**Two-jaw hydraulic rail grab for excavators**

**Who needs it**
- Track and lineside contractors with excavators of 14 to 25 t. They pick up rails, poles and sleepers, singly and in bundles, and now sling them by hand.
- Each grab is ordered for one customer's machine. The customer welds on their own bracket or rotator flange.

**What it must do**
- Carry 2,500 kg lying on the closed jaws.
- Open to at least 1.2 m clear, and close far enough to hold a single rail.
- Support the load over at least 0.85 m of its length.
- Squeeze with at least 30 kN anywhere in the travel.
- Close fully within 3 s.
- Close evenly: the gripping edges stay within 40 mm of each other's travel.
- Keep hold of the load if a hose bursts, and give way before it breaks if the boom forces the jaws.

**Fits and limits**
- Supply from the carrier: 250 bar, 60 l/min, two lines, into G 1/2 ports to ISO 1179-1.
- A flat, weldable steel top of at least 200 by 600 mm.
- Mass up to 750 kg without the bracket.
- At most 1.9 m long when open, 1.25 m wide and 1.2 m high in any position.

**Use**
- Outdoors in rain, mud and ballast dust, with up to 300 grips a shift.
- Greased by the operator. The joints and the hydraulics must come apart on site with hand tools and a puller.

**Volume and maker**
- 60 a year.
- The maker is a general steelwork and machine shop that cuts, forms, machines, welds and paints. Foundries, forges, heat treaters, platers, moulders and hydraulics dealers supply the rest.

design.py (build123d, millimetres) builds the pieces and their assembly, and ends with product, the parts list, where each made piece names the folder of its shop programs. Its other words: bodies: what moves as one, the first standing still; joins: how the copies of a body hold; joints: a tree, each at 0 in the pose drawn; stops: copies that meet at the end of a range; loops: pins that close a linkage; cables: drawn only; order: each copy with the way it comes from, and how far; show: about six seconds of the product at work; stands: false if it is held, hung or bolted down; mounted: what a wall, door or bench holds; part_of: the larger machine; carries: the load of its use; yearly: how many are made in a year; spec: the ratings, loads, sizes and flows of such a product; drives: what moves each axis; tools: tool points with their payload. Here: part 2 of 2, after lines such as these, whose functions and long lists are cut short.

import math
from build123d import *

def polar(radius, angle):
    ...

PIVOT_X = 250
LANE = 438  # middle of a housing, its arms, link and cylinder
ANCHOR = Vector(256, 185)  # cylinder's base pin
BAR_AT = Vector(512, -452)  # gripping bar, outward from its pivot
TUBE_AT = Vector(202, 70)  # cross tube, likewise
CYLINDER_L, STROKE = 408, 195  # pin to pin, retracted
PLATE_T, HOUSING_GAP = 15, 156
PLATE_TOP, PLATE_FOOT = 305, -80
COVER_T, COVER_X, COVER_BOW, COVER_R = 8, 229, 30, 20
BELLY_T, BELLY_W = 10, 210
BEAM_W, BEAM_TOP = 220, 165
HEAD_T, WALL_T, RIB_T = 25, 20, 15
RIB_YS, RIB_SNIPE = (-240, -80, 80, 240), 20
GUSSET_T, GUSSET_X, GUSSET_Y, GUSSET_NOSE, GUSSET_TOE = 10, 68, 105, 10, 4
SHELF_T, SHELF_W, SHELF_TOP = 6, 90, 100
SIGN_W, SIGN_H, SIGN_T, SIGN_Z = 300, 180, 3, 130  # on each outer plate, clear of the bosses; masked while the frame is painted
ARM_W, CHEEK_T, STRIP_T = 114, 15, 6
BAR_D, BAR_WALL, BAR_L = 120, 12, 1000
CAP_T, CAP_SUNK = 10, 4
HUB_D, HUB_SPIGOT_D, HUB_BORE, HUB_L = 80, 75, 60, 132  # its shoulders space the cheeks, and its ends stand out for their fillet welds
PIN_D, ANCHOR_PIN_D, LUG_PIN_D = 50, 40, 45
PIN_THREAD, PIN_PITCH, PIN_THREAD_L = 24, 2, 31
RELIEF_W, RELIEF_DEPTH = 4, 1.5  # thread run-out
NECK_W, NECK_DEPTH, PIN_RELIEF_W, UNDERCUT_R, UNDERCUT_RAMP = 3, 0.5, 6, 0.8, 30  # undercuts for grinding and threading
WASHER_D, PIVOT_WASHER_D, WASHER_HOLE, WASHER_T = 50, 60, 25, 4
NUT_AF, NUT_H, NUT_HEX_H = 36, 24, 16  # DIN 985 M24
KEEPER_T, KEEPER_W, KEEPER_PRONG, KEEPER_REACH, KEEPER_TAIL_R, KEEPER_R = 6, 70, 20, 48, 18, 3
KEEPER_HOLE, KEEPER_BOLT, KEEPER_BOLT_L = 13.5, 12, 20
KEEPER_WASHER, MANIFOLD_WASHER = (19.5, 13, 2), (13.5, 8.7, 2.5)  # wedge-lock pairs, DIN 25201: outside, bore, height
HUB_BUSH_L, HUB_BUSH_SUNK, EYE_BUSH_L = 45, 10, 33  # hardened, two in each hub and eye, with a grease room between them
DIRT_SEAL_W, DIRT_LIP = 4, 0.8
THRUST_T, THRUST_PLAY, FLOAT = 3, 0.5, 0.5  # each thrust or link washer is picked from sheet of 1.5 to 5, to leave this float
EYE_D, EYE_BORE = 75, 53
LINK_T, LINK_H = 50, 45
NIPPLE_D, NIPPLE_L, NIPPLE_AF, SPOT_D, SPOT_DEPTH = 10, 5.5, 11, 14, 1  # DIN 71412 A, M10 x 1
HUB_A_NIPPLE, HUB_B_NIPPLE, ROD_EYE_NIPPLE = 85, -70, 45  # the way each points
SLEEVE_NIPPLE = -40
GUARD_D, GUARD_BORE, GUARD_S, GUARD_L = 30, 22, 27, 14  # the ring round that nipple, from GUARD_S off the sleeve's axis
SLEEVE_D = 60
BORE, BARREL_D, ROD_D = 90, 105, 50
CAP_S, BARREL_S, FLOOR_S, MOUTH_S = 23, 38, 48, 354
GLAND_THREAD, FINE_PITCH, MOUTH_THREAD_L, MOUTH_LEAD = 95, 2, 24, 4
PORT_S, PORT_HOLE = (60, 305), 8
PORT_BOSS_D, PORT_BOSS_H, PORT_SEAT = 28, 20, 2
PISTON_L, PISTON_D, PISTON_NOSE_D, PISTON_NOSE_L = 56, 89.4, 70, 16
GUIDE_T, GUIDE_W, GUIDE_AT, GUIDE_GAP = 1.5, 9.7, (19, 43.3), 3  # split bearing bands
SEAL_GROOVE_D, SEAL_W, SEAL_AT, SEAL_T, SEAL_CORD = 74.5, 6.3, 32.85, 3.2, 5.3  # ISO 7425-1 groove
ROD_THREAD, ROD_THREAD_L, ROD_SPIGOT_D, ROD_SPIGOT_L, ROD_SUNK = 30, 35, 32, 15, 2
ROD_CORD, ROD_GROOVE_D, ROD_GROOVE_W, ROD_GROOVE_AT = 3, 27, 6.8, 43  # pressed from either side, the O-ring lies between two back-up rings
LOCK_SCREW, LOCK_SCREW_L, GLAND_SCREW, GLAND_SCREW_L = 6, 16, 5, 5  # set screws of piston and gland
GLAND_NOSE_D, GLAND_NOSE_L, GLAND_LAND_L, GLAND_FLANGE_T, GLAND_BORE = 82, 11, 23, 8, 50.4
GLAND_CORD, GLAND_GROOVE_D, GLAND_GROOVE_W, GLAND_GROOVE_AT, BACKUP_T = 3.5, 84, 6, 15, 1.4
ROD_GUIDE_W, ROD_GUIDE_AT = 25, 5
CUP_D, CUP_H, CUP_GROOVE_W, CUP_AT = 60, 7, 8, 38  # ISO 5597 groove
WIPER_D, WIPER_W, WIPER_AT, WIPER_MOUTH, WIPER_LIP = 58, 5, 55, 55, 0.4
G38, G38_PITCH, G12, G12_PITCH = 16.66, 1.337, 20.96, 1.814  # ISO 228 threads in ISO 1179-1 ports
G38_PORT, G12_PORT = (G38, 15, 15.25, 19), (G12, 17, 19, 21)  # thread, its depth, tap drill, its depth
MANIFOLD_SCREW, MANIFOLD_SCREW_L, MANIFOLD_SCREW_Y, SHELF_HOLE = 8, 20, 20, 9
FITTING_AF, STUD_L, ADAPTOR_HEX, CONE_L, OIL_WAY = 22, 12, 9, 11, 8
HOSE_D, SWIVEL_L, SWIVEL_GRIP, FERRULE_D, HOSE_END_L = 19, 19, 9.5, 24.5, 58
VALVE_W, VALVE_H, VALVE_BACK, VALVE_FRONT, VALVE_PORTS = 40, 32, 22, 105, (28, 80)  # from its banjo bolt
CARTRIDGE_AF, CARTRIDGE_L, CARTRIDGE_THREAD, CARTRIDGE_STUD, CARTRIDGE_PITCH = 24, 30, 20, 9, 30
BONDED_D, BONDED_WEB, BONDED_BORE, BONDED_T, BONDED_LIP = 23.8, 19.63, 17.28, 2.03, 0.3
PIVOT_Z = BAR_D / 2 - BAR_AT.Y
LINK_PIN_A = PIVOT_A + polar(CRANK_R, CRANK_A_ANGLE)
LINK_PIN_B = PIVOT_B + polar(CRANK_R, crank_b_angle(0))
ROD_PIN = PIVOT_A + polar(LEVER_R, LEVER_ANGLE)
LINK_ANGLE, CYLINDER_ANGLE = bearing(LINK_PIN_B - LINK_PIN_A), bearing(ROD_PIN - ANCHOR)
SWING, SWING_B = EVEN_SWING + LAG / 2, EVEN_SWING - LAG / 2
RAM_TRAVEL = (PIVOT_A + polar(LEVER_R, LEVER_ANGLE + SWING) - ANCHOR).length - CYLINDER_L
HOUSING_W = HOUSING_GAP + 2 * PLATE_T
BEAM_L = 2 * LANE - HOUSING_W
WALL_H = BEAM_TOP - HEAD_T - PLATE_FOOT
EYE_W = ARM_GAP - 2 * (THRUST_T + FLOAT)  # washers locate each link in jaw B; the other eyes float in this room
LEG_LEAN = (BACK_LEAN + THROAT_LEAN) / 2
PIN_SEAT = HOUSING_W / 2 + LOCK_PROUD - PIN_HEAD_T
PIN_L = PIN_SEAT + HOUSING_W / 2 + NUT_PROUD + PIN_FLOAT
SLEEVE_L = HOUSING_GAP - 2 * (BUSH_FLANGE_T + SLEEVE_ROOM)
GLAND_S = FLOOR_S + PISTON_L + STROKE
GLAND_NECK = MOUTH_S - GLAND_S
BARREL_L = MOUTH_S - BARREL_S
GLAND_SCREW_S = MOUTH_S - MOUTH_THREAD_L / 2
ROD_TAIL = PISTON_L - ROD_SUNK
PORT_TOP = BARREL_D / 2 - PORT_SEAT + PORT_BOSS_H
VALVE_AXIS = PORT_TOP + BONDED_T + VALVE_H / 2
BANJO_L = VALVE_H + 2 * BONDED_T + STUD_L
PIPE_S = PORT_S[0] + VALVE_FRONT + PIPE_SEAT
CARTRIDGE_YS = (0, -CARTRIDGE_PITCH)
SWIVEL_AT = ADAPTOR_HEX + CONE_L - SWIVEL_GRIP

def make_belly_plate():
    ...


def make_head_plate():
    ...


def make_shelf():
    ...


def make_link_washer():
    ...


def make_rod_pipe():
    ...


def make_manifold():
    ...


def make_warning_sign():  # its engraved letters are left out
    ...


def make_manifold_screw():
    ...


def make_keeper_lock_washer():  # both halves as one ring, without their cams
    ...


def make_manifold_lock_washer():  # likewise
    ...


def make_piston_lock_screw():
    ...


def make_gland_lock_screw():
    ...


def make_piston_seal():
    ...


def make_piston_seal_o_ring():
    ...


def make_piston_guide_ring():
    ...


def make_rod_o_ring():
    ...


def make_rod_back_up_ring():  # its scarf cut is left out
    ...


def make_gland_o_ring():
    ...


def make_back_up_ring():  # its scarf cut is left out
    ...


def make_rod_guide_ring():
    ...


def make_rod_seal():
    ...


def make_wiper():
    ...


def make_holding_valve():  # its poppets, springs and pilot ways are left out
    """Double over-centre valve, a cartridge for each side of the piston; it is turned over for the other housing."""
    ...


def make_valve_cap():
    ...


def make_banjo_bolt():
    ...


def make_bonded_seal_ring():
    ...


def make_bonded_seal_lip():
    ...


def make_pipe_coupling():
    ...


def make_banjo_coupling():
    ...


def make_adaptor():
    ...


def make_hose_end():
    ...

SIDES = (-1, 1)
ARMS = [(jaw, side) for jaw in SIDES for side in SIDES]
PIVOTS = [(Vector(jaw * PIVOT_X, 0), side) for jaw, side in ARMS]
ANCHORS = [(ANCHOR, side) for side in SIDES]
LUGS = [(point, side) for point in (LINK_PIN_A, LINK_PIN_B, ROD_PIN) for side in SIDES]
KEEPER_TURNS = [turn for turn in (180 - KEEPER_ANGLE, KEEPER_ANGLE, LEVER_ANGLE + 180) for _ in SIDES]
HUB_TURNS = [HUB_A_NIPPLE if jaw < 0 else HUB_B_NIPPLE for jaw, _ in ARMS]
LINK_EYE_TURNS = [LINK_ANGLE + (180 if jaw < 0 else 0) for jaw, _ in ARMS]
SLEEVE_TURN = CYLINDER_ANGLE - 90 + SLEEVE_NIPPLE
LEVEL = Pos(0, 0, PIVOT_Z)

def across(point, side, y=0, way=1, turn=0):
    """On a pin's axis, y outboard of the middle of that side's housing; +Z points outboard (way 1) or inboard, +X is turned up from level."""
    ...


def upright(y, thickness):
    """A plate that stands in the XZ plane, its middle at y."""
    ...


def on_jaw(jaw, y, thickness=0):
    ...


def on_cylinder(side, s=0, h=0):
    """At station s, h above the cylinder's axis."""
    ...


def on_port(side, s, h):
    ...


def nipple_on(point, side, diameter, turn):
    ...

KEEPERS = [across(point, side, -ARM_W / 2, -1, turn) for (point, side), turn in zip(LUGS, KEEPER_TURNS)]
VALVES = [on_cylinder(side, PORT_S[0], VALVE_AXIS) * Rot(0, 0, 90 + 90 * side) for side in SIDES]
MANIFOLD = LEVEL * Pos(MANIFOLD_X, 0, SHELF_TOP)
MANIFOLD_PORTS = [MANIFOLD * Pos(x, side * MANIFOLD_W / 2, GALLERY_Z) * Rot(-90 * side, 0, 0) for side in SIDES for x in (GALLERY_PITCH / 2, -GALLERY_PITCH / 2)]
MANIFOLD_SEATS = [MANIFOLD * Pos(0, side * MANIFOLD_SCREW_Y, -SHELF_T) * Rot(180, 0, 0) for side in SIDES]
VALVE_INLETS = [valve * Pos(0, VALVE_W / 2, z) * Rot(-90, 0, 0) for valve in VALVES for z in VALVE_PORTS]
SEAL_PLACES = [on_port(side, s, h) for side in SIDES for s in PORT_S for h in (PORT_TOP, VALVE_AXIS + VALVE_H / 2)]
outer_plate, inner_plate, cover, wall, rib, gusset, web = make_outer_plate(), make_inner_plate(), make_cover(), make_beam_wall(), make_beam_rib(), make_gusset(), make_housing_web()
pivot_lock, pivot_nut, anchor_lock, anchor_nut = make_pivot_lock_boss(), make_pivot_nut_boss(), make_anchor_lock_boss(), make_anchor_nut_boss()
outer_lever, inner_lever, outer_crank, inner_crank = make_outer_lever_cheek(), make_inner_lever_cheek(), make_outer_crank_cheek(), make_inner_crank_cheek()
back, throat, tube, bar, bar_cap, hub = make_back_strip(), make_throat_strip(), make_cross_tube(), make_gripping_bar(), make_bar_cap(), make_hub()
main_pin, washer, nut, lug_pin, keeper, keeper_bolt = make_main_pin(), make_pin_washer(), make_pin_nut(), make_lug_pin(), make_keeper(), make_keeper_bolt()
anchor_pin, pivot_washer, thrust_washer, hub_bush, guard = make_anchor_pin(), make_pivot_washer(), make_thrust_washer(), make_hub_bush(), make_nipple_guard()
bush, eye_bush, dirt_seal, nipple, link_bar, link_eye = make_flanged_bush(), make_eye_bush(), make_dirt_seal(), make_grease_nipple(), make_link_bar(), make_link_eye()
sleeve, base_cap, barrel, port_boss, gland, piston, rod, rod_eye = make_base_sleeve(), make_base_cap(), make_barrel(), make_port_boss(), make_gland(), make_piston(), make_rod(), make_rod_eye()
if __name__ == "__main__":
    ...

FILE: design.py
    lock_screw, piston_seal, seal_o_ring, piston_guide, rod_o_ring = make_piston_lock_screw(), make_piston_seal(), make_piston_seal_o_ring(), make_piston_guide_ring(), make_rod_o_ring()
    gland_o_ring, back_up, rod_back_up, rod_guide, rod_seal, wiper = make_gland_o_ring(), make_back_up_ring(), make_rod_back_up_ring(), make_rod_guide_ring(), make_rod_seal(), make_wiper()
    valve, valve_cap, banjo_bolt, seal_ring, seal_lip = make_holding_valve(), make_valve_cap(), make_banjo_bolt(), make_bonded_seal_ring(), make_bonded_seal_lip()
    coupling, banjo, pipe, adaptor, hose_end, manifold_screw = make_pipe_coupling(), make_banjo_coupling(), make_rod_pipe(), make_adaptor(), make_hose_end(), make_manifold_screw()
    keeper_washer, manifold_washer, gland_screw, link_washer = make_keeper_lock_washer(), make_manifold_lock_washer(), make_gland_lock_screw(), make_link_washer()
    sign = make_warning_sign()
    plate_y, cheek_y = (HOUSING_GAP + PLATE_T) / 2, (ARM_W - CHEEK_T) / 2
    greased = ([(*place, HUB_D, turn) for place, turn in zip(PIVOTS, HUB_TURNS)] + [(*place, SLEEVE_D, SLEEVE_TURN) for place in ANCHORS]
               + [(*place, EYE_D, turn) for place, turn in zip(LUGS, LINK_EYE_TURNS + [CYLINDER_ANGLE - ROD_EYE_NIPPLE] * 2)])
    assembly = Compound(children=[
        LEVEL * Pos(0, 0, BEAM_TOP - HEAD_T) * make_head_plate(),  # Head plate-1
        *[LEVEL * Pos(side * (BEAM_W / 2 - WALL_T), 0, PLATE_FOOT + WALL_H / 2) * Rot(0, 90 * side, 0) * wall for side in SIDES],  # Beam wall
        *[LEVEL * Pos(0, 0, PLATE_FOOT + WALL_H / 2) * upright(y, RIB_T) * rib for y in RIB_YS],  # Beam rib
        LEVEL * Pos(0, 0, PLATE_FOOT - BELLY_T) * make_belly_plate(),  # Belly plate-1
        LEVEL * Pos((BEAM_W + SHELF_W) / 2, 0, SHELF_TOP - SHELF_T) * make_shelf(),  # Shelf-1
        *[LEVEL * Pos(BEAM_W / 2, side * BEAM_L / 2, BEAM_TOP - GUSSET_T * (side < 0)) * Rot(90 + 90 * side, 0, 0) * gusset for side in SIDES],  # Gusset
        *[LEVEL * upright(side * (LANE - plate_y), PLATE_T) * inner_plate for side in SIDES],  # Inner plate
        *[LEVEL * upright(side * (LANE + plate_y), PLATE_T) * outer_plate for side in SIDES],  # Outer plate
        *[LEVEL * Pos(RIB_T / 2, side * LANE, 0) * Rot(0, -90, 0) * web for side in SIDES],  # Housing web
        *[LEVEL * Pos(0, side * LANE, PLATE_TOP) * cover for side in SIDES],  # Cover
        *[LEVEL * Pos(0, side * (LANE + HOUSING_W / 2), SIGN_Z) * Rot(0, 0, 90 + 90 * side) * Rot(90, 0, 0) * sign for side in SIDES],  # Warning sign
        *[across(point, side, HOUSING_GAP / 2) * pivot_lock for point, side in PIVOTS],  # Pivot lock boss
        *[across(point, side, -HOUSING_GAP / 2, -1) * pivot_nut for point, side in PIVOTS],  # Pivot nut boss
        *[across(point, side, HOUSING_GAP / 2) * anchor_lock for point, side in ANCHORS],  # Anchor lock boss
        *[across(point, side, -HOUSING_GAP / 2, -1) * anchor_nut for point, side in ANCHORS],  # Anchor nut boss
        *[across(point, side, PIN_SEAT) * main_pin for point, side in PIVOTS],  # Main pin
        *[across(point, side, PIN_SEAT) * anchor_pin for point, side in ANCHORS],  # Anchor pin
        *[across(point, side, way * (HUB_L / 2 + FLOAT), way) * thrust_washer for point, side in PIVOTS for way in (1, -1)],  # Thrust washer
        *[across(point, side, PIN_SEAT - PIN_L, -1) * pivot_washer for point, side in PIVOTS],  # Pivot washer
        *[across(point, side, PIN_SEAT - PIN_L, -1) * washer for point, side in ANCHORS],  # Pin washer
        *[across(point, side, PIN_SEAT - PIN_L - WASHER_T, -1) * nut for point, side in PIVOTS + ANCHORS],  # Pin nut
        *[on_jaw(-1, side * (LANE + cheek_y), CHEEK_T) * outer_lever for side in SIDES],  # Outer lever cheek
        *[on_jaw(-1, side * (LANE - cheek_y), CHEEK_T) * inner_lever for side in SIDES],  # Inner lever cheek
        *[on_jaw(1, side * (LANE + cheek_y), CHEEK_T) * outer_crank for side in SIDES],  # Outer crank cheek
        *[on_jaw(1, side * (LANE - cheek_y), CHEEK_T) * inner_crank for side in SIDES],  # Inner crank cheek
        *[on_jaw(jaw, side * LANE) * back for jaw, side in ARMS],  # Back strip
        *[on_jaw(jaw, side * LANE) * throat for jaw, side in ARMS],  # Throat strip
        *[on_jaw(jaw, 0) * Pos(TUBE_AT) * tube for jaw in SIDES],  # Cross tube
        *[on_jaw(jaw, 0) * Location(BAR_AT, 90 + LEG_LEAN) * bar for jaw in SIDES],  # Gripping bar
        *[on_jaw(jaw, side * ((BAR_L - CAP_T) / 2 - CAP_SUNK), CAP_T) * Pos(BAR_AT) * bar_cap for jaw, side in ARMS],  # Bar cap
        *[across(point, side, turn=turn) * hub for (point, side), turn in zip(PIVOTS, HUB_TURNS)],  # Hub
        *[across(point, side, way * (HUB_L / 2 - HUB_BUSH_SUNK), way) * hub_bush for point, side in PIVOTS for way in (1, -1)],  # Hub bush
        *[across(point, side, way * HUB_L / 2, way) * dirt_seal for point, side in PIVOTS for way in (1, -1)],  # Dirt seal
        *[place * lug_pin for place in KEEPERS],  # Lug pin
        *[place * keeper for place in KEEPERS],  # Keeper
        *[place * Pos(KEEPER_REACH, 0, KEEPER_T) * keeper_washer for place in KEEPERS],  # Keeper lock washer
        *[place * Pos(KEEPER_REACH, 0, KEEPER_T + KEEPER_WASHER[2]) * keeper_bolt for place in KEEPERS],  # Keeper bolt
        *[across((LINK_PIN_A + LINK_PIN_B) / 2, side, -LINK_T / 2, turn=LINK_ANGLE) * link_bar for side in SIDES],  # Link bar
        *[across(point, side, turn=turn) * link_eye for (point, side), turn in zip(LUGS, LINK_EYE_TURNS)],  # Link eye
        *[across(point, side, way * EYE_W / 2, way) * eye_bush for point, side in LUGS for way in (1, -1)],  # Eye bush
        *[across(LINK_PIN_B, side, way * (EYE_W / 2 + FLOAT), way) * link_washer for side in SIDES for way in (1, -1)],  # Link washer
        *[nipple_on(*place) * nipple for place in greased],  # Grease nipple
        *[across(point, side, turn=SLEEVE_TURN) * sleeve for point, side in ANCHORS],  # Base sleeve
        *[across(point, side, way * SLEEVE_L / 2, way) * bush for point, side in ANCHORS for way in (1, -1)],  # Flanged bush
        *[on_cylinder(side) * Rot(0, 90 - SLEEVE_NIPPLE, 0) * Pos(0, 0, GUARD_S) * guard for side in SIDES],  # Nipple guard
        *[on_cylinder(side, CAP_S) * base_cap for side in SIDES],  # Base cap
        *[on_cylinder(side, BARREL_S) * barrel for side in SIDES],  # Barrel
        *[on_port(side, s, PORT_TOP - PORT_BOSS_H) * port_boss for side in SIDES for s in PORT_S],  # Port boss
        *[on_cylinder(side, GLAND_S) * gland for side in SIDES],  # Gland
        *[on_port(side, GLAND_SCREW_S, GLAND_THREAD / 2 + GLAND_SCREW_L) * gland_screw for side in SIDES],  # Gland lock screw
        *[on_cylinder(side, GLAND_S + GLAND_GROOVE_AT + (GLAND_GROOVE_W - BACKUP_T) / 2) * gland_o_ring for side in SIDES],  # Gland O-ring
        *[on_cylinder(side, GLAND_S + GLAND_GROOVE_AT + GLAND_GROOVE_W - BACKUP_T) * back_up for side in SIDES],  # Back-up ring
        *[on_cylinder(side, GLAND_S + ROD_GUIDE_AT) * rod_guide for side in SIDES],  # Rod guide ring
        *[on_cylinder(side, GLAND_S + CUP_AT + CUP_GROOVE_W) * Rot(180, 0, 0) * rod_seal for side in SIDES],  # Rod seal
        *[on_cylinder(side, GLAND_S + WIPER_AT) * wiper for side in SIDES],  # Wiper
        *[on_cylinder(side, FLOOR_S + ROD_SUNK) * rod for side in SIDES],  # Rod
        *[across(ROD_PIN, side, way=side, turn=CYLINDER_ANGLE) * rod_eye for side in SIDES],  # Rod eye
        *[on_cylinder(side, FLOOR_S) * piston for side in SIDES],  # Piston
        *[on_port(side, FLOOR_S + PISTON_NOSE_L / 2, ROD_THREAD / 2 + LOCK_SCREW_L) * lock_screw for side in SIDES],  # Piston lock screw
        *[on_cylinder(side, FLOOR_S + SEAL_AT) * piston_seal for side in SIDES],  # Piston seal
        *[on_cylinder(side, FLOOR_S + SEAL_AT + SEAL_W / 2) * seal_o_ring for side in SIDES],  # Piston seal O-ring
        *[on_cylinder(side, FLOOR_S + z) * piston_guide for side in SIDES for z in GUIDE_AT],  # Piston guide ring
        *[on_cylinder(side, FLOOR_S + ROD_SUNK + ROD_GROOVE_AT + ROD_GROOVE_W / 2) * rod_o_ring for side in SIDES],  # Rod O-ring
        *[on_cylinder(side, FLOOR_S + ROD_SUNK + ROD_GROOVE_AT + z) * rod_back_up for side in SIDES for z in (0, ROD_GROOVE_W - BACKUP_T)],  # Rod back-up ring
        *[place * valve for place in VALVES],  # Holding valve
        *[place * Pos(0, y, -VALVE_BACK) * Rot(180, 0, 0) * valve_cap for place in VALVES for y in CARTRIDGE_YS],  # Valve cap
        *[place * Pos(0, 0, VALVE_FRONT) * coupling for place in VALVES],  # Pipe coupling
        *[on_cylinder(side, PIPE_S, VALVE_AXIS) * pipe for side in SIDES],  # Rod pipe
        *[on_cylinder(side, PORT_S[1], VALVE_AXIS) * Rot(180, 0, 0) * banjo for side in SIDES],  # Banjo coupling
        *[place * seal_ring for place in SEAL_PLACES],  # Bonded seal ring
        *[place * seal_lip for place in SEAL_PLACES],  # Bonded seal lip
        *[place * Pos(0, 0, BONDED_T) * banjo_bolt for place in SEAL_PLACES[1::2]],  # Banjo bolt
        MANIFOLD * make_manifold(),  # Manifold-1
        *[place * manifold_washer for place in MANIFOLD_SEATS],  # Manifold lock washer
        *[place * Pos(0, 0, MANIFOLD_WASHER[2]) * manifold_screw for place in MANIFOLD_SEATS],  # Manifold screw
        *[port * adaptor for port in MANIFOLD_PORTS + VALVE_INLETS],  # Adaptor
        *[port * Pos(0, 0, SWIVEL_AT) * hose_end for port in MANIFOLD_PORTS + VALVE_INLETS],  # Hose end
    ])


# ---- The product
PAINT, ZINC = "#47464c paint", "zinc steel"
S355, WEAR_STEEL, C45, ALLOY, BRONZE = "structural steel S355", "wear steel 450 HB", "steel C45", "alloy steel 42CrMo4", "phosphor bronze"
CASE_STEEL = "case-hardening steel 16MnCr5"
PRESSURE, RELIEF_PRESSURE, PAYLOAD, RAM_SPEED = 250, 275, 2500, 80  # bar, bar, kg, mm a second; the payload lies on the shut bars
PUSH, PULL = [round(PRESSURE / 10 * math.pi * (BORE ** 2 - rod ** 2) / 4, -2) for rod in (0, ROD_D)]  # newtons of one cylinder


def made(name, material=S355, finish=PAINT, **more):
    return {name: {"folder": name.lower().replace(" ", "_"), "material": material, "finish": finish, **more}}


def bought(name, sold_as, material, finish, grams, *threads, **more):
    return {name: {"bought": sold_as, "material": material, "finish": finish, "grams": grams, **({"threads": list(threads)} if threads else {}), **more}}


def thread(male, diameter, pitch, start, end):
    start, end = [[0, 0, z] if isinstance(z, (int, float)) else list(z) for z in (start, end)]
    return {"male": male, "d": diameter, "pitch": pitch, "from": start, "to": end}


def copies(piece, *numbers):
    return [f"{piece}-{n}" for n in numbers]


def each(number, *pieces):
    return [f"{piece}-{number}" for piece in pieces]


def pair(piece, number):
    return copies(piece, 2 * number - 1, 2 * number)


def at(point, side=0):
    return [point.X, side * LANE, PIVOT_Z + point.Y]


def way(angle):
    return [polar(1, angle).X, 0, polar(1, angle).Y]


def put(names, direction=None, travel=0, **more):
    return {"put": [names] if isinstance(names, str) else names, **({"from": list(direction), "travel": travel} if direction else {}), **more}


def group(name, steps):
    return {"group": name, "steps": steps}


def back_of(direction):
    return [-v for v in direction]


HOSE, BONDED = "hydraulic hose assembly DN10, SAE 100R16, bend radius 65, 2 x G 3/8 swivel, 430 mm, 330 bar", "bonded seal G 3/8, 17.28 x 23.8 x 2.03, nitrile, 400 bar"
VALVE_UNIT = f"double over-centre valve G 3/8 for closed-centre spools, banjo mounted, 4:1, relief set to {RELIEF_PRESSURE} bar, 50 l/min, 350 bar"
STUD = thread(True, G38, G38_PITCH, -STUD_L, 0)
PIN_END = thread(True, PIN_THREAD, PIN_PITCH, -PIN_L - PIN_THREAD_L, -PIN_L - PIN_RELIEF_W)
PIECES = {
    **{name: entry for plain in (
        "Head plate", "Beam wall", "Beam rib", "Belly plate", "Shelf", "Gusset", "Inner plate", "Outer plate", "Housing web", "Cover", "Pivot lock boss", "Pivot nut boss", "Anchor lock boss",
        "Anchor nut boss", "Back strip", "Throat strip", "Cross tube", "Gripping bar", "Bar cap", "Hub",
        "Link bar", "Link eye", "Base sleeve", "Nipple guard", "Base cap", "Port boss", "Rod eye", "Manifold") for name, entry in made(plain).items()},
    **made("Outer lever cheek", WEAR_STEEL), **made("Inner lever cheek", WEAR_STEEL), **made("Outer crank cheek", WEAR_STEEL), **made("Inner crank cheek", WEAR_STEEL),
    **made("Main pin", ALLOY, threads=[PIN_END]), **made("Anchor pin", ALLOY, threads=[PIN_END]), **made("Lug pin", ALLOY),
    **made("Pin washer", finish=ZINC), **made("Pivot washer"), **made("Keeper", finish=ZINC), **made("Rod pipe", finish="black paint"),
    **made("Flanged bush", BRONZE, "bronze"), **made("Thrust washer", BRONZE, "bronze"), **made("Link washer", BRONZE, "bronze"),
    **made("Hub bush", CASE_STEEL, "steel"), **made("Eye bush", CASE_STEEL, "steel"),
    **made("Barrel", threads=[thread(False, GLAND_THREAD, FINE_PITCH, BARREL_L - MOUTH_THREAD_L, BARREL_L)]),
    **made("Gland", C45, ZINC, threads=[thread(True, GLAND_THREAD, FINE_PITCH, GLAND_NOSE_L + GLAND_LAND_L, GLAND_NECK - RELIEF_W)]),
    **made("Piston", ALLOY, "steel", threads=[thread(False, ROD_THREAD, FINE_PITCH, 0, ROD_TAIL - ROD_SPIGOT_L)]),
    **made("Rod", ALLOY, "chrome", threads=[thread(True, ROD_THREAD, FINE_PITCH, 0, ROD_THREAD_L)]),
    **bought("Pin nut", "nylon-insert lock nut DIN 985 M24x2, class 10", "steel", ZINC, 110, thread(False, PIN_THREAD, PIN_PITCH, 0, NUT_H)),
    "Keeper bolt": {"bought": f"ISO4017 M{KEEPER_BOLT}x{KEEPER_BOLT_L}"},
    "Manifold screw": {"bought": f"ISO4762 M{MANIFOLD_SCREW}x{MANIFOLD_SCREW_L}"},
    "Piston lock screw": {"bought": f"ISO4026 M{LOCK_SCREW}x{LOCK_SCREW_L}"},
    "Gland lock screw": {"bought": f"ISO4026 M{GLAND_SCREW}x{GLAND_SCREW_L}"},
    **bought("Keeper lock washer", "wedge-lock washer pair M12, DIN 25201, 13 x 19.5 x 2", "steel", ZINC, 2.3),
    **bought("Manifold lock washer", "wedge-lock washer pair M8, DIN 25201, 8.7 x 13.5 x 2.5", "steel", ZINC, 1.5),
    **bought("Warning sign", "stainless steel sign 300 x 180 x 3, engraved in 25 mm letters: PINCHED LOAD / MAX 500 kg / KEEP AWAY / FROM LOAD", "stainless steel", "steel", 1280),
    **bought("Grease nipple", "grease nipple M10x1, DIN 71412 A, straight", ZINC, ZINC, 6.1, thread(True, NIPPLE_D, 1, -NIPPLE_L, 0)),
    **{name: {"bought": f"ORING {bore}x{cord}", "material": "rubber NBR", "finish": "black rubber"} for name, bore, cord in (
        ("Piston seal O-ring", SEAL_GROOVE_D, SEAL_CORD), ("Rod O-ring", ROD_GROOVE_D, ROD_CORD), ("Gland O-ring", GLAND_GROOVE_D, GLAND_CORD))},
    **bought("Dirt seal", f"pin dust seal {PIN_D} x {HUB_BORE} x {DIRT_SEAL_W}, polyurethane lip in a steel case", "TPU", "blue", 9),
    **bought("Piston seal", "piston seal ring 90 x 74.5 x 6.3, polyurethane, 400 bar", "TPU", "blue", 6),
    **bought("Piston guide ring", "split guide band 90 x 87 x 9.7, bronze-filled PTFE", "PTFE", "brown plastic", 12, flexible=True),
    **bought("Rod guide ring", "split guide band 50 x 53 x 25, bronze-filled PTFE", "PTFE", "brown plastic", 18, flexible=True),
    **bought("Back-up ring", "split back-up ring 84 x 90 x 1.4, PTFE", "PTFE", "white plastic", 2.5, flexible=True),
    **bought("Rod back-up ring", "split back-up ring 27 x 32 x 1.4, PTFE", "PTFE", "white plastic", 0.7, flexible=True),
    **bought("Rod seal", "hydraulic rod seal 50 x 60 x 7, polyurethane u-cup, 400 bar", "TPU", "blue", 5.8),
    **bought("Wiper", "rod wiper 50 x 58 x 5, polyurethane", "TPU", "blue", 4),
    **bought("Holding valve", VALVE_UNIT, "steel", PAINT, 1900, thread(False, G38, G38_PITCH, VALVE_FRONT - G38_PORT[1], VALVE_FRONT),
             *[thread(False, CARTRIDGE_THREAD, 1.5, (0, y, -VALVE_BACK), (0, y, CARTRIDGE_STUD + 1 - VALVE_BACK)) for y in CARTRIDGE_YS],
             *[thread(False, G38, G38_PITCH, (0, VALVE_W / 2 - G38_PORT[1], z), (0, VALVE_W / 2, z)) for z in VALVE_PORTS]),
    **bought("Valve cap", VALVE_UNIT, "steel", ZINC, 100, thread(True, CARTRIDGE_THREAD, 1.5, -CARTRIDGE_STUD, 0)),
    **bought("Banjo bolt", "banjo bolt G 3/8 x 48, 350 bar", "steel", ZINC, 75, thread(True, G38, G38_PITCH, -BANJO_L, STUD_L + 4 - BANJO_L)),
    **bought("Bonded seal ring", BONDED, ZINC, ZINC, 2.25), **bought("Bonded seal lip", BONDED, "rubber NBR", "black", 0.17),
    **bought("Pipe coupling", "stud coupling 12L x G 3/8 with cutting ring and captive NBR seal, 400 bar", "steel", ZINC, 85, STUD),
    **bought("Banjo coupling", "banjo coupling 12L for a G 3/8 bolt, with cutting ring, 315 bar", "steel", ZINC, 120),
    **bought("Adaptor", "hydraulic adaptor G 3/8 x G 3/8, 60 degree cone, captive NBR seal, 400 bar", "steel", ZINC, 55, STUD, thread(True, G38, G38_PITCH, ADAPTOR_HEX, ADAPTOR_HEX + CONE_L)),
    **bought("Hose end", HOSE, ZINC, ZINC, 113, thread(False, G38, G38_PITCH, 0, SWIVEL_GRIP + 1)),
}

ABOVE, BELOW, LEFT, RIGHT = [0, 0, 1], [0, 0, -1], [-1, 0, 0], [1, 0, 0]
ROD_WAY, PORT_WAY = way(CYLINDER_ANGLE), way(CYLINDER_ANGLE - 90)
HOUSINGS = ((1, "near", [0, -1, 0], [0, 1, 0]), (2, "far", [0, 1, 0], [0, -1, 0]))  # number, name, outboard, inboard
bodies, joins, joints, loops, stops, order = {"frame": []}, [], [], [], [], []


def join(kind, one, *others):
    joins.extend([one, other, kind] for other in others)


def pressed(piece, number, seat, outboard, inboard):
    """A pair of bushes or seals, one from each end of their seat."""
    join("press", seat, *pair(piece, number))
    return [put(name, direction, 60) for name, direction in zip(pair(piece, number), (outboard, inboard))]


def lug_pin_steps(number, inboard, laid_on=False):
    """The keeper slides along the cheek onto the pin's neck; beside a hub, it is laid on the cheek first."""
    moves = [way(KEEPER_TURNS[number - 1]), inboard] if laid_on else [way(KEEPER_TURNS[number - 1])]
    return [put(f"Lug pin-{number}", inboard, 150), put(f"Keeper-{number}", path=[[40 * v for v in move] for move in moves]),
            *[put(name, inboard, 40) for name in each(number, "Keeper lock washer", "Keeper bolt")]]


def main_pin_steps(number, open_end, outboard, inboard):
    """The thrust washers slide in beside the hub, once the jaw is in the frame."""
    return [put(pair("Thrust washer", number), open_end, 110), put(f"Main pin-{number}", outboard, 250), *[put(name, inboard, 40) for name in each(number, "Pivot washer", "Pin nut")]]


# The frame: MAG welds, built up from the head plate. The beads are left out, here and on all weldments
# Bosses and hubs hang on their fillet welds: legs of 8 outside the plates and cheeks, 7 round the boss flanges, 6 between the cheeks.
# Frame and jaws are welded on alignment bars. Then a portable borer faces and bores them in line; each boss, hub and cheek has its share as a step of its own
RIBS = copies("Beam rib", *range(1, len(RIB_YS) + 1))
order += [put("Head plate-1"), put(copies("Beam wall", 1, 2), BELOW, 50), put(RIBS, BELOW, 250)]
for n, _, outboard, inboard in HOUSINGS:
    join("weld", f"Beam wall-{n}", "Head plate-1", "Belly plate-1", *RIBS)
    join("weld", "Head plate-1", *pair("Beam rib", n), f"Gusset-{n}")
    join("weld", f"Inner plate-{n}", "Head plate-1", *copies("Beam wall", 1, 2), "Shelf-1", "Belly plate-1", *each(n, "Gusset", "Housing web", "Cover", "Anchor nut boss"), *copies("Pivot nut boss", n, n + 2))
    join("weld", f"Outer plate-{n}", "Belly plate-1", *each(n, "Housing web", "Cover", "Anchor lock boss", "Warning sign"), *copies("Pivot lock boss", n, n + 2))
    join("weld", f"Housing web-{n}", "Belly plate-1")
    order += [group(f"inner side {n}", [put(f"Inner plate-{n}"), put(copies("Pivot nut boss", n, n + 2), outboard, 40), put(f"Anchor nut boss-{n}", inboard, 40)]), put(f"@inner side {n}", outboard, 60)]
join("weld", "Shelf-1", "Beam wall-2")
order += [put("Shelf-1", RIGHT, 250), put(copies("Gusset", 1, 2), ABOVE, 160), put("Belly plate-1", BELOW, 50)]
for n, _, outboard, inboard in HOUSINGS:
    order += [put(f"Housing web-{n}", outboard, 170),
              group(f"outer side {n}", [put(f"Outer plate-{n}"), put(copies("Pivot lock boss", n, n + 2), inboard, 40), put(f"Anchor lock boss-{n}", outboard, 40)]),
              put(f"@outer side {n}", outboard, 60), put(f"Cover-{n}", ABOVE, 30), put(f"Warning sign-{n}", outboard, 30)]

# The jaws: the cheeks are preheated and welded to tube, hubs and strips on a jig, and each arm's box to the bar all round; boring, paint and bushes follow.
jaw_steps = {}
for j, name, kind, lugs, swing in ((1, "jaw A", "lever", (0, 4), SWING), (2, "jaw B", "crank", (2,), SWING_B)):
    tube_, bar_ = each(j, "Cross tube", "Gripping bar")
    outward = 2 * j - 3
    welding, fitting, body = [put(tube_)], [], [tube_, bar_]
    for n, _, outboard, inboard in HOUSINGS:
        arm = 2 * (j - 1) + n
        inner, outer = each(n, f"Inner {kind} cheek", f"Outer {kind} cheek")
        for plate in (inner, outer):
            join("weld", plate, tube_, bar_, *each(arm, "Hub", "Back strip", "Throat strip"))
        join("weld", bar_, *each(arm, "Back strip", "Throat strip", "Bar cap"))
        welding += [put(inner, outboard, 130), put(f"Hub-{arm}", outboard, 40), put(outer, outboard, 60)]
        fitting += [*pressed("Hub bush", arm, f"Hub-{arm}", outboard, inboard), *pressed("Dirt seal", arm, f"Hub-{arm}", outboard, inboard), put(f"Grease nipple-{arm}", way(HUB_TURNS[arm - 1]), 60)]
        body += [inner, outer, *each(arm, "Hub", "Back strip", "Throat strip", "Bar cap", "Grease nipple"), *pair("Hub bush", arm), *pair("Dirt seal", arm),
                 *[copy for k in lugs for copy in each(k + n, "Lug pin", "Keeper", "Keeper lock washer", "Keeper bolt")]]
    welding += [put(pair("Back strip", j), way(90 - outward * 30), 60), put(pair("Throat strip", j), way(-90 - outward * 10), 120), put(bar_, way(-90 + outward * LEG_LEAN), 40),
                *[put(f"Bar cap-{2 * (j - 1) + n}", outboard, 30) for n, _, outboard, _ in HOUSINGS]]
    bodies[name], jaw_steps[name] = body, welding + fitting
    joints.append({"name": name, "type": "hinge", "on": "frame", "moves": name, "at": at(Vector(outward * PIVOT_X, 0)), "axis": [0, outward, 0], "range": [0, swing]})

# The links and the cylinders, each built aside and pinned to its jaw. Piston, gland and their set screws go in with thread glue.
# A barrel is threaded once its port bosses are welded on, and honed once its cap is.
# A seal that is "opened" is stretched or folded into its groove
for (n, name, outboard, inboard), side in zip(HOUSINGS, SIDES):
    eyes = (n, n + 2)
    join("weld", f"Link bar-{n}", *copies("Link eye", *eyes))
    bodies[f"{name} link"] = [f"Link bar-{n}", *copies("Link eye", *eyes), *pair("Eye bush", n), *pair("Eye bush", n + 2), *copies("Grease nipple", n + 6, n + 8)]
    bodies["jaw B"] += pair("Link washer", n)
    jaw_steps["jaw B"] += [
        group(f"{name} link", [put(f"Link bar-{n}"), *[put(f"Link eye-{k}", way(LINK_EYE_TURNS[k - 1]), 30) for k in eyes],
                               *[step for k in eyes for step in pressed("Eye bush", k, f"Link eye-{k}", outboard, inboard)],
                               *[put(f"Grease nipple-{k + 6}", way(LINK_EYE_TURNS[k - 1]), 20) for k in eyes]]),
        put(f"@{name} link", way(LINK_ANGLE + 180), 120), put(pair("Link washer", n), way(LINK_ANGLE + 180), 90), *lug_pin_steps(n + 2, inboard)]

    join("weld", f"Base cap-{n}", *each(n, "Base sleeve", "Barrel"))
    join("weld", *each(n, "Base sleeve", "Nipple guard"))
    join("weld", f"Barrel-{n}", *pair("Port boss", n))
    join("weld", *each(n, "Rod", "Rod eye"))
    join("press", *each(n, "Gland", "Rod seal"))  # it is folded into its groove and stays by the spring of its lips
    join("crimp", *each(n, "Rod pipe", "Pipe coupling", "Banjo coupling"))  # each union nut draws a cutting ring into the pipe, and can be undone
    seals = [each(k, "Bonded seal ring", "Bonded seal lip") for k in range(4 * n - 3, 4 * n + 1)]
    gland_set = each(n, "Gland", "Gland O-ring", "Back-up ring", "Rod guide ring", "Rod seal", "Wiper")
    piston_set = [*each(n, "Piston", "Piston seal O-ring", "Piston seal"), *pair("Piston guide ring", n)]
    bodies[f"{name} barrel"] = [*each(n, "Barrel", "Base cap", "Base sleeve", "Nipple guard", "Gland lock screw", "Holding valve", "Pipe coupling", "Rod pipe", "Banjo coupling"), *gland_set, *pair("Port boss", n),
                                *pair("Valve cap", n), *pair("Banjo bolt", n), *sum(seals, []), *pair("Flanged bush", n), f"Grease nipple-{n + 4}", *pair("Adaptor", n + 2), *pair("Hose end", n + 2)]
    bodies[f"{name} rod"] = [*each(n, "Rod", "Rod eye", "Rod O-ring", "Piston lock screw"), *pair("Rod back-up ring", n), *piston_set, *pair("Eye bush", n + 4), f"Grease nipple-{n + 10}"]
    jaw_steps["jaw A"] += [
        group(f"{name} cylinder", [
            put(f"Barrel-{n}"), put(pair("Port boss", n), PORT_WAY, 20), put(f"Base cap-{n}", back_of(ROD_WAY), 30), put(f"Base sleeve-{n}", back_of(ROD_WAY), 30),
            put(f"Nipple guard-{n}", way(SLEEVE_TURN), 20), *pressed("Flanged bush", n, f"Base sleeve-{n}", outboard, inboard), put(f"Grease nipple-{n + 4}", way(SLEEVE_TURN), 20),
            group(f"{name} ram", [
                put(f"Rod-{n}"), put(f"Rod eye-{n}", ROD_WAY, 20), *pressed("Eye bush", n + 4, f"Rod eye-{n}", outboard, inboard),
                put(f"Grease nipple-{n + 10}", way(CYLINDER_ANGLE - ROD_EYE_NIPPLE), 20),
                group(f"{name} gland", [put(gland_set[0]), *[put(seal, in_place="opened") for seal in gland_set[1:]]]), put(f"@{name} gland", back_of(ROD_WAY), 330),
                *[put(seal, in_place="opened") for seal in (f"Rod O-ring-{n}", *pair("Rod back-up ring", n))],
                group(f"{name} piston", [put(piston_set[0]), *[put(seal, in_place="opened") for seal in piston_set[1:]]]), put(f"@{name} piston", back_of(ROD_WAY), 70),
                put(f"Piston lock screw-{n}", PORT_WAY, 40)]),
            put(f"@{name} ram", ROD_WAY, 320), put(f"Gland lock screw-{n}", PORT_WAY, 20), put(seals[0] + seals[2], PORT_WAY, 20),
            group(f"{name} valve", [put([f"Holding valve-{n}", *pair("Valve cap", n)]), put(f"Pipe coupling-{n}", ROD_WAY, 20), put(f"Rod pipe-{n}", ROD_WAY, 30), put(f"Banjo coupling-{n}", ROD_WAY, 30),
                                    put(pair("Adaptor", n + 2), inboard, 20)]),
            put(f"@{name} valve", PORT_WAY, 30), put(seals[1] + seals[3], PORT_WAY, 20), put(pair("Banjo bolt", n), PORT_WAY, 60)]),
        put(f"@{name} cylinder", back_of(ROD_WAY), 120), *lug_pin_steps(n + 4, inboard, laid_on=True)]

    joints += [{"name": f"{name} link", "type": "hinge", "on": "jaw A", "moves": f"{name} link", "at": at(LINK_PIN_A, side), "axis": [0, 1, 0]},
               {"name": f"{name} swing", "type": "hinge", "on": "frame", "moves": f"{name} barrel", "at": at(ANCHOR, side), "axis": [0, 1, 0]},
               {"name": f"{name} ram", "type": "slide", "on": f"{name} barrel", "moves": f"{name} rod", "at": at(ROD_PIN, side), "axis": ROD_WAY, "range": [0, RAM_TRAVEL]}]  # the bars meet before the stroke ends
    loops += [{"between": [f"{name} link", "jaw B"], "at": at(LINK_PIN_B, side), "axis": [0, 1, 0]}, {"between": [f"{name} rod", "jaw A"], "at": at(ROD_PIN, side), "axis": [0, 1, 0]}]
    stops += [{"joint": f"{name} ram", "at": 0, "between": each(n, "Piston", "Base cap")}]
stops += [{"joint": "jaw A", "at": SWING, "between": copies("Gripping bar", 1, 2)}]

# Jaw B slides in along its links, jaw A along its cylinders; then the pins, the manifold and the hoses.
# In service all lug pins are drawn inboard: the link pins of jaw A with the jaws open, the others with them shut.
order += [group("jaw B", jaw_steps["jaw B"]), put("@jaw B", way(LINK_ANGLE), 720), *[step for n, _, *ways in HOUSINGS for step in main_pin_steps(n + 2, RIGHT, *ways)],
          group("jaw A", jaw_steps["jaw A"]), put("@jaw A", LEFT, 680)]
for n, _, outboard, inboard in HOUSINGS:
    order += [*main_pin_steps(n, LEFT, outboard, inboard), put(f"Anchor pin-{n}", outboard, 250), put(f"Pin washer-{n}", inboard, 40), put(f"Pin nut-{n + 4}", inboard, 40), *lug_pin_steps(n, inboard)]
order += [group("manifold", [put("Manifold-1"), *[put(pair("Adaptor", n), outboard, 20) for n, _, outboard, _ in HOUSINGS]]), put("@manifold", ABOVE, 100),
          put(copies("Manifold lock washer", 1, 2), BELOW, 40), put(copies("Manifold screw", 1, 2), BELOW, 40)]
for n, _, outboard, inboard in HOUSINGS:
    order += [put(pair("Hose end", n), outboard, 30), put(pair("Hose end", n + 2), inboard, 80)]


def hose(start, end, body):
    """From a port of the manifold up through the window to a port of a holding valve."""
    ends = [port * Pos(0, 0, SWIVEL_AT + HOSE_END_L) for port in (start, end)]
    outboard = list(start.z_axis.direction)
    return {"d": HOSE_D, "finish": "black rubber", "through": [["frame", list(ends[0].position), outboard], [body, list(ends[1].position), outboard]]}


def flow(side, s, inlet):
    """From a port of a holding valve to the room in the barrel at station s."""
    return {"of": "oil", "bar": PRESSURE, "in": list((inlet * Pos(0, 0, ADAPTOR_HEX)).position), "out": list(on_cylinder(side, s, -(BORE + PISTON_NOSE_D) / 4).position), "bore": 6}


product = {
    "name": "Hydraulic rail grab",
    "yearly": 60,
    "part_of": "excavator",
    "stands": False,
    "mounted": ["Head plate-1"],  # the carrier's bracket or rotator flange is welded to it, and lifts the grab as the bars swing down
    "pieces": PIECES,
    "bodies": bodies,
    "joins": joins,
    "joints": joints,
    "loops": loops,
    "stops": stops,
    # The rams share one supply and move as one. Rated is the pull and peak the push, and both can be held for good
    # Their brake is the holding valves, which lock them both ways.
    "drives": [{"joint": f"{name} ram", "by": each(n, "Barrel", "Rod"), "rated": PULL, "peak": PUSH, "speed": RAM_SPEED, "brake": True} for n, name, *_ in HOUSINGS],
    "tools": [{"on": f"Gripping bar-{j}", "at": at(Vector(jaw * (PIVOT_X + BAR_AT.X), BAR_AT.Y)), "payload_kg": PAYLOAD / 2} for j, jaw in zip((1, 2), SIDES)],
    "carries": [{"on": copies("Gripping bar", 1, 2), "newtons": round(PAYLOAD * 9.81, -2)}],
    # Supply: the carrier's auxiliary spool and relief valve, 250 bar and 60 l/min, on the two G 1/2 ports of the manifold. Nothing is electric.
    # Shut: outer gallery, hoses 1 and 3, first cartridge of each holding valve, banjo bolt, base of the barrel.
    # Open: inner gallery, hoses 2 and 4, second cartridge, rod pipe, banjo bolt, rod end of the barrel.
    # Each line pilots the other's cartridge open, and the oil from the other side of the pistons returns through it.
    # Stop, or a burst hose: both cartridges shut and lock the pistons.
    # Overload by the boom: a cartridge lifts at 275 bar, whatever its line holds, and lets oil off to the port relief of the carrier's spool.
    "cables": [hose(start, end, body) for start, end, body in zip(MANIFOLD_PORTS, VALVE_INLETS, ["near barrel"] * 2 + ["far barrel"] * 2)],  # oil hoses, crimped into their ends
    "order": order,
    "show": [{"move": {"near ram": RAM_TRAVEL - 8}, "seconds": 2.4}, {"move": {"near ram": RAM_TRAVEL - 8}, "seconds": 1}, {"move": {"near ram": 0}, "seconds": 2.4}],
    "spec": {
        "grams": 648000,
        "size": [2 * (PIVOT_X + BAR_AT.X) + BAR_D, None, PIVOT_Z + PLATE_TOP + COVER_T],
        "mates": [["Manifold-1", "G1/2"]],
        "loads": [{"in": name, "bar": RELIEF_PRESSURE} for name in copies("Barrel", 1, 2)],
        "work": [{"drive": "near ram", "by": "fluid", "out": "jaw B", "travel": round(SWING) - 1}],
        "flows": [flow(side, s, valve_port) for side, valve_ports in zip(SIDES, (VALVE_INLETS[:2], VALVE_INLETS[2:])) for s, valve_port in zip((FLOOR_S + PISTON_NOSE_L / 2, GLAND_S - STROKE / 2), valve_ports)],
    },
}
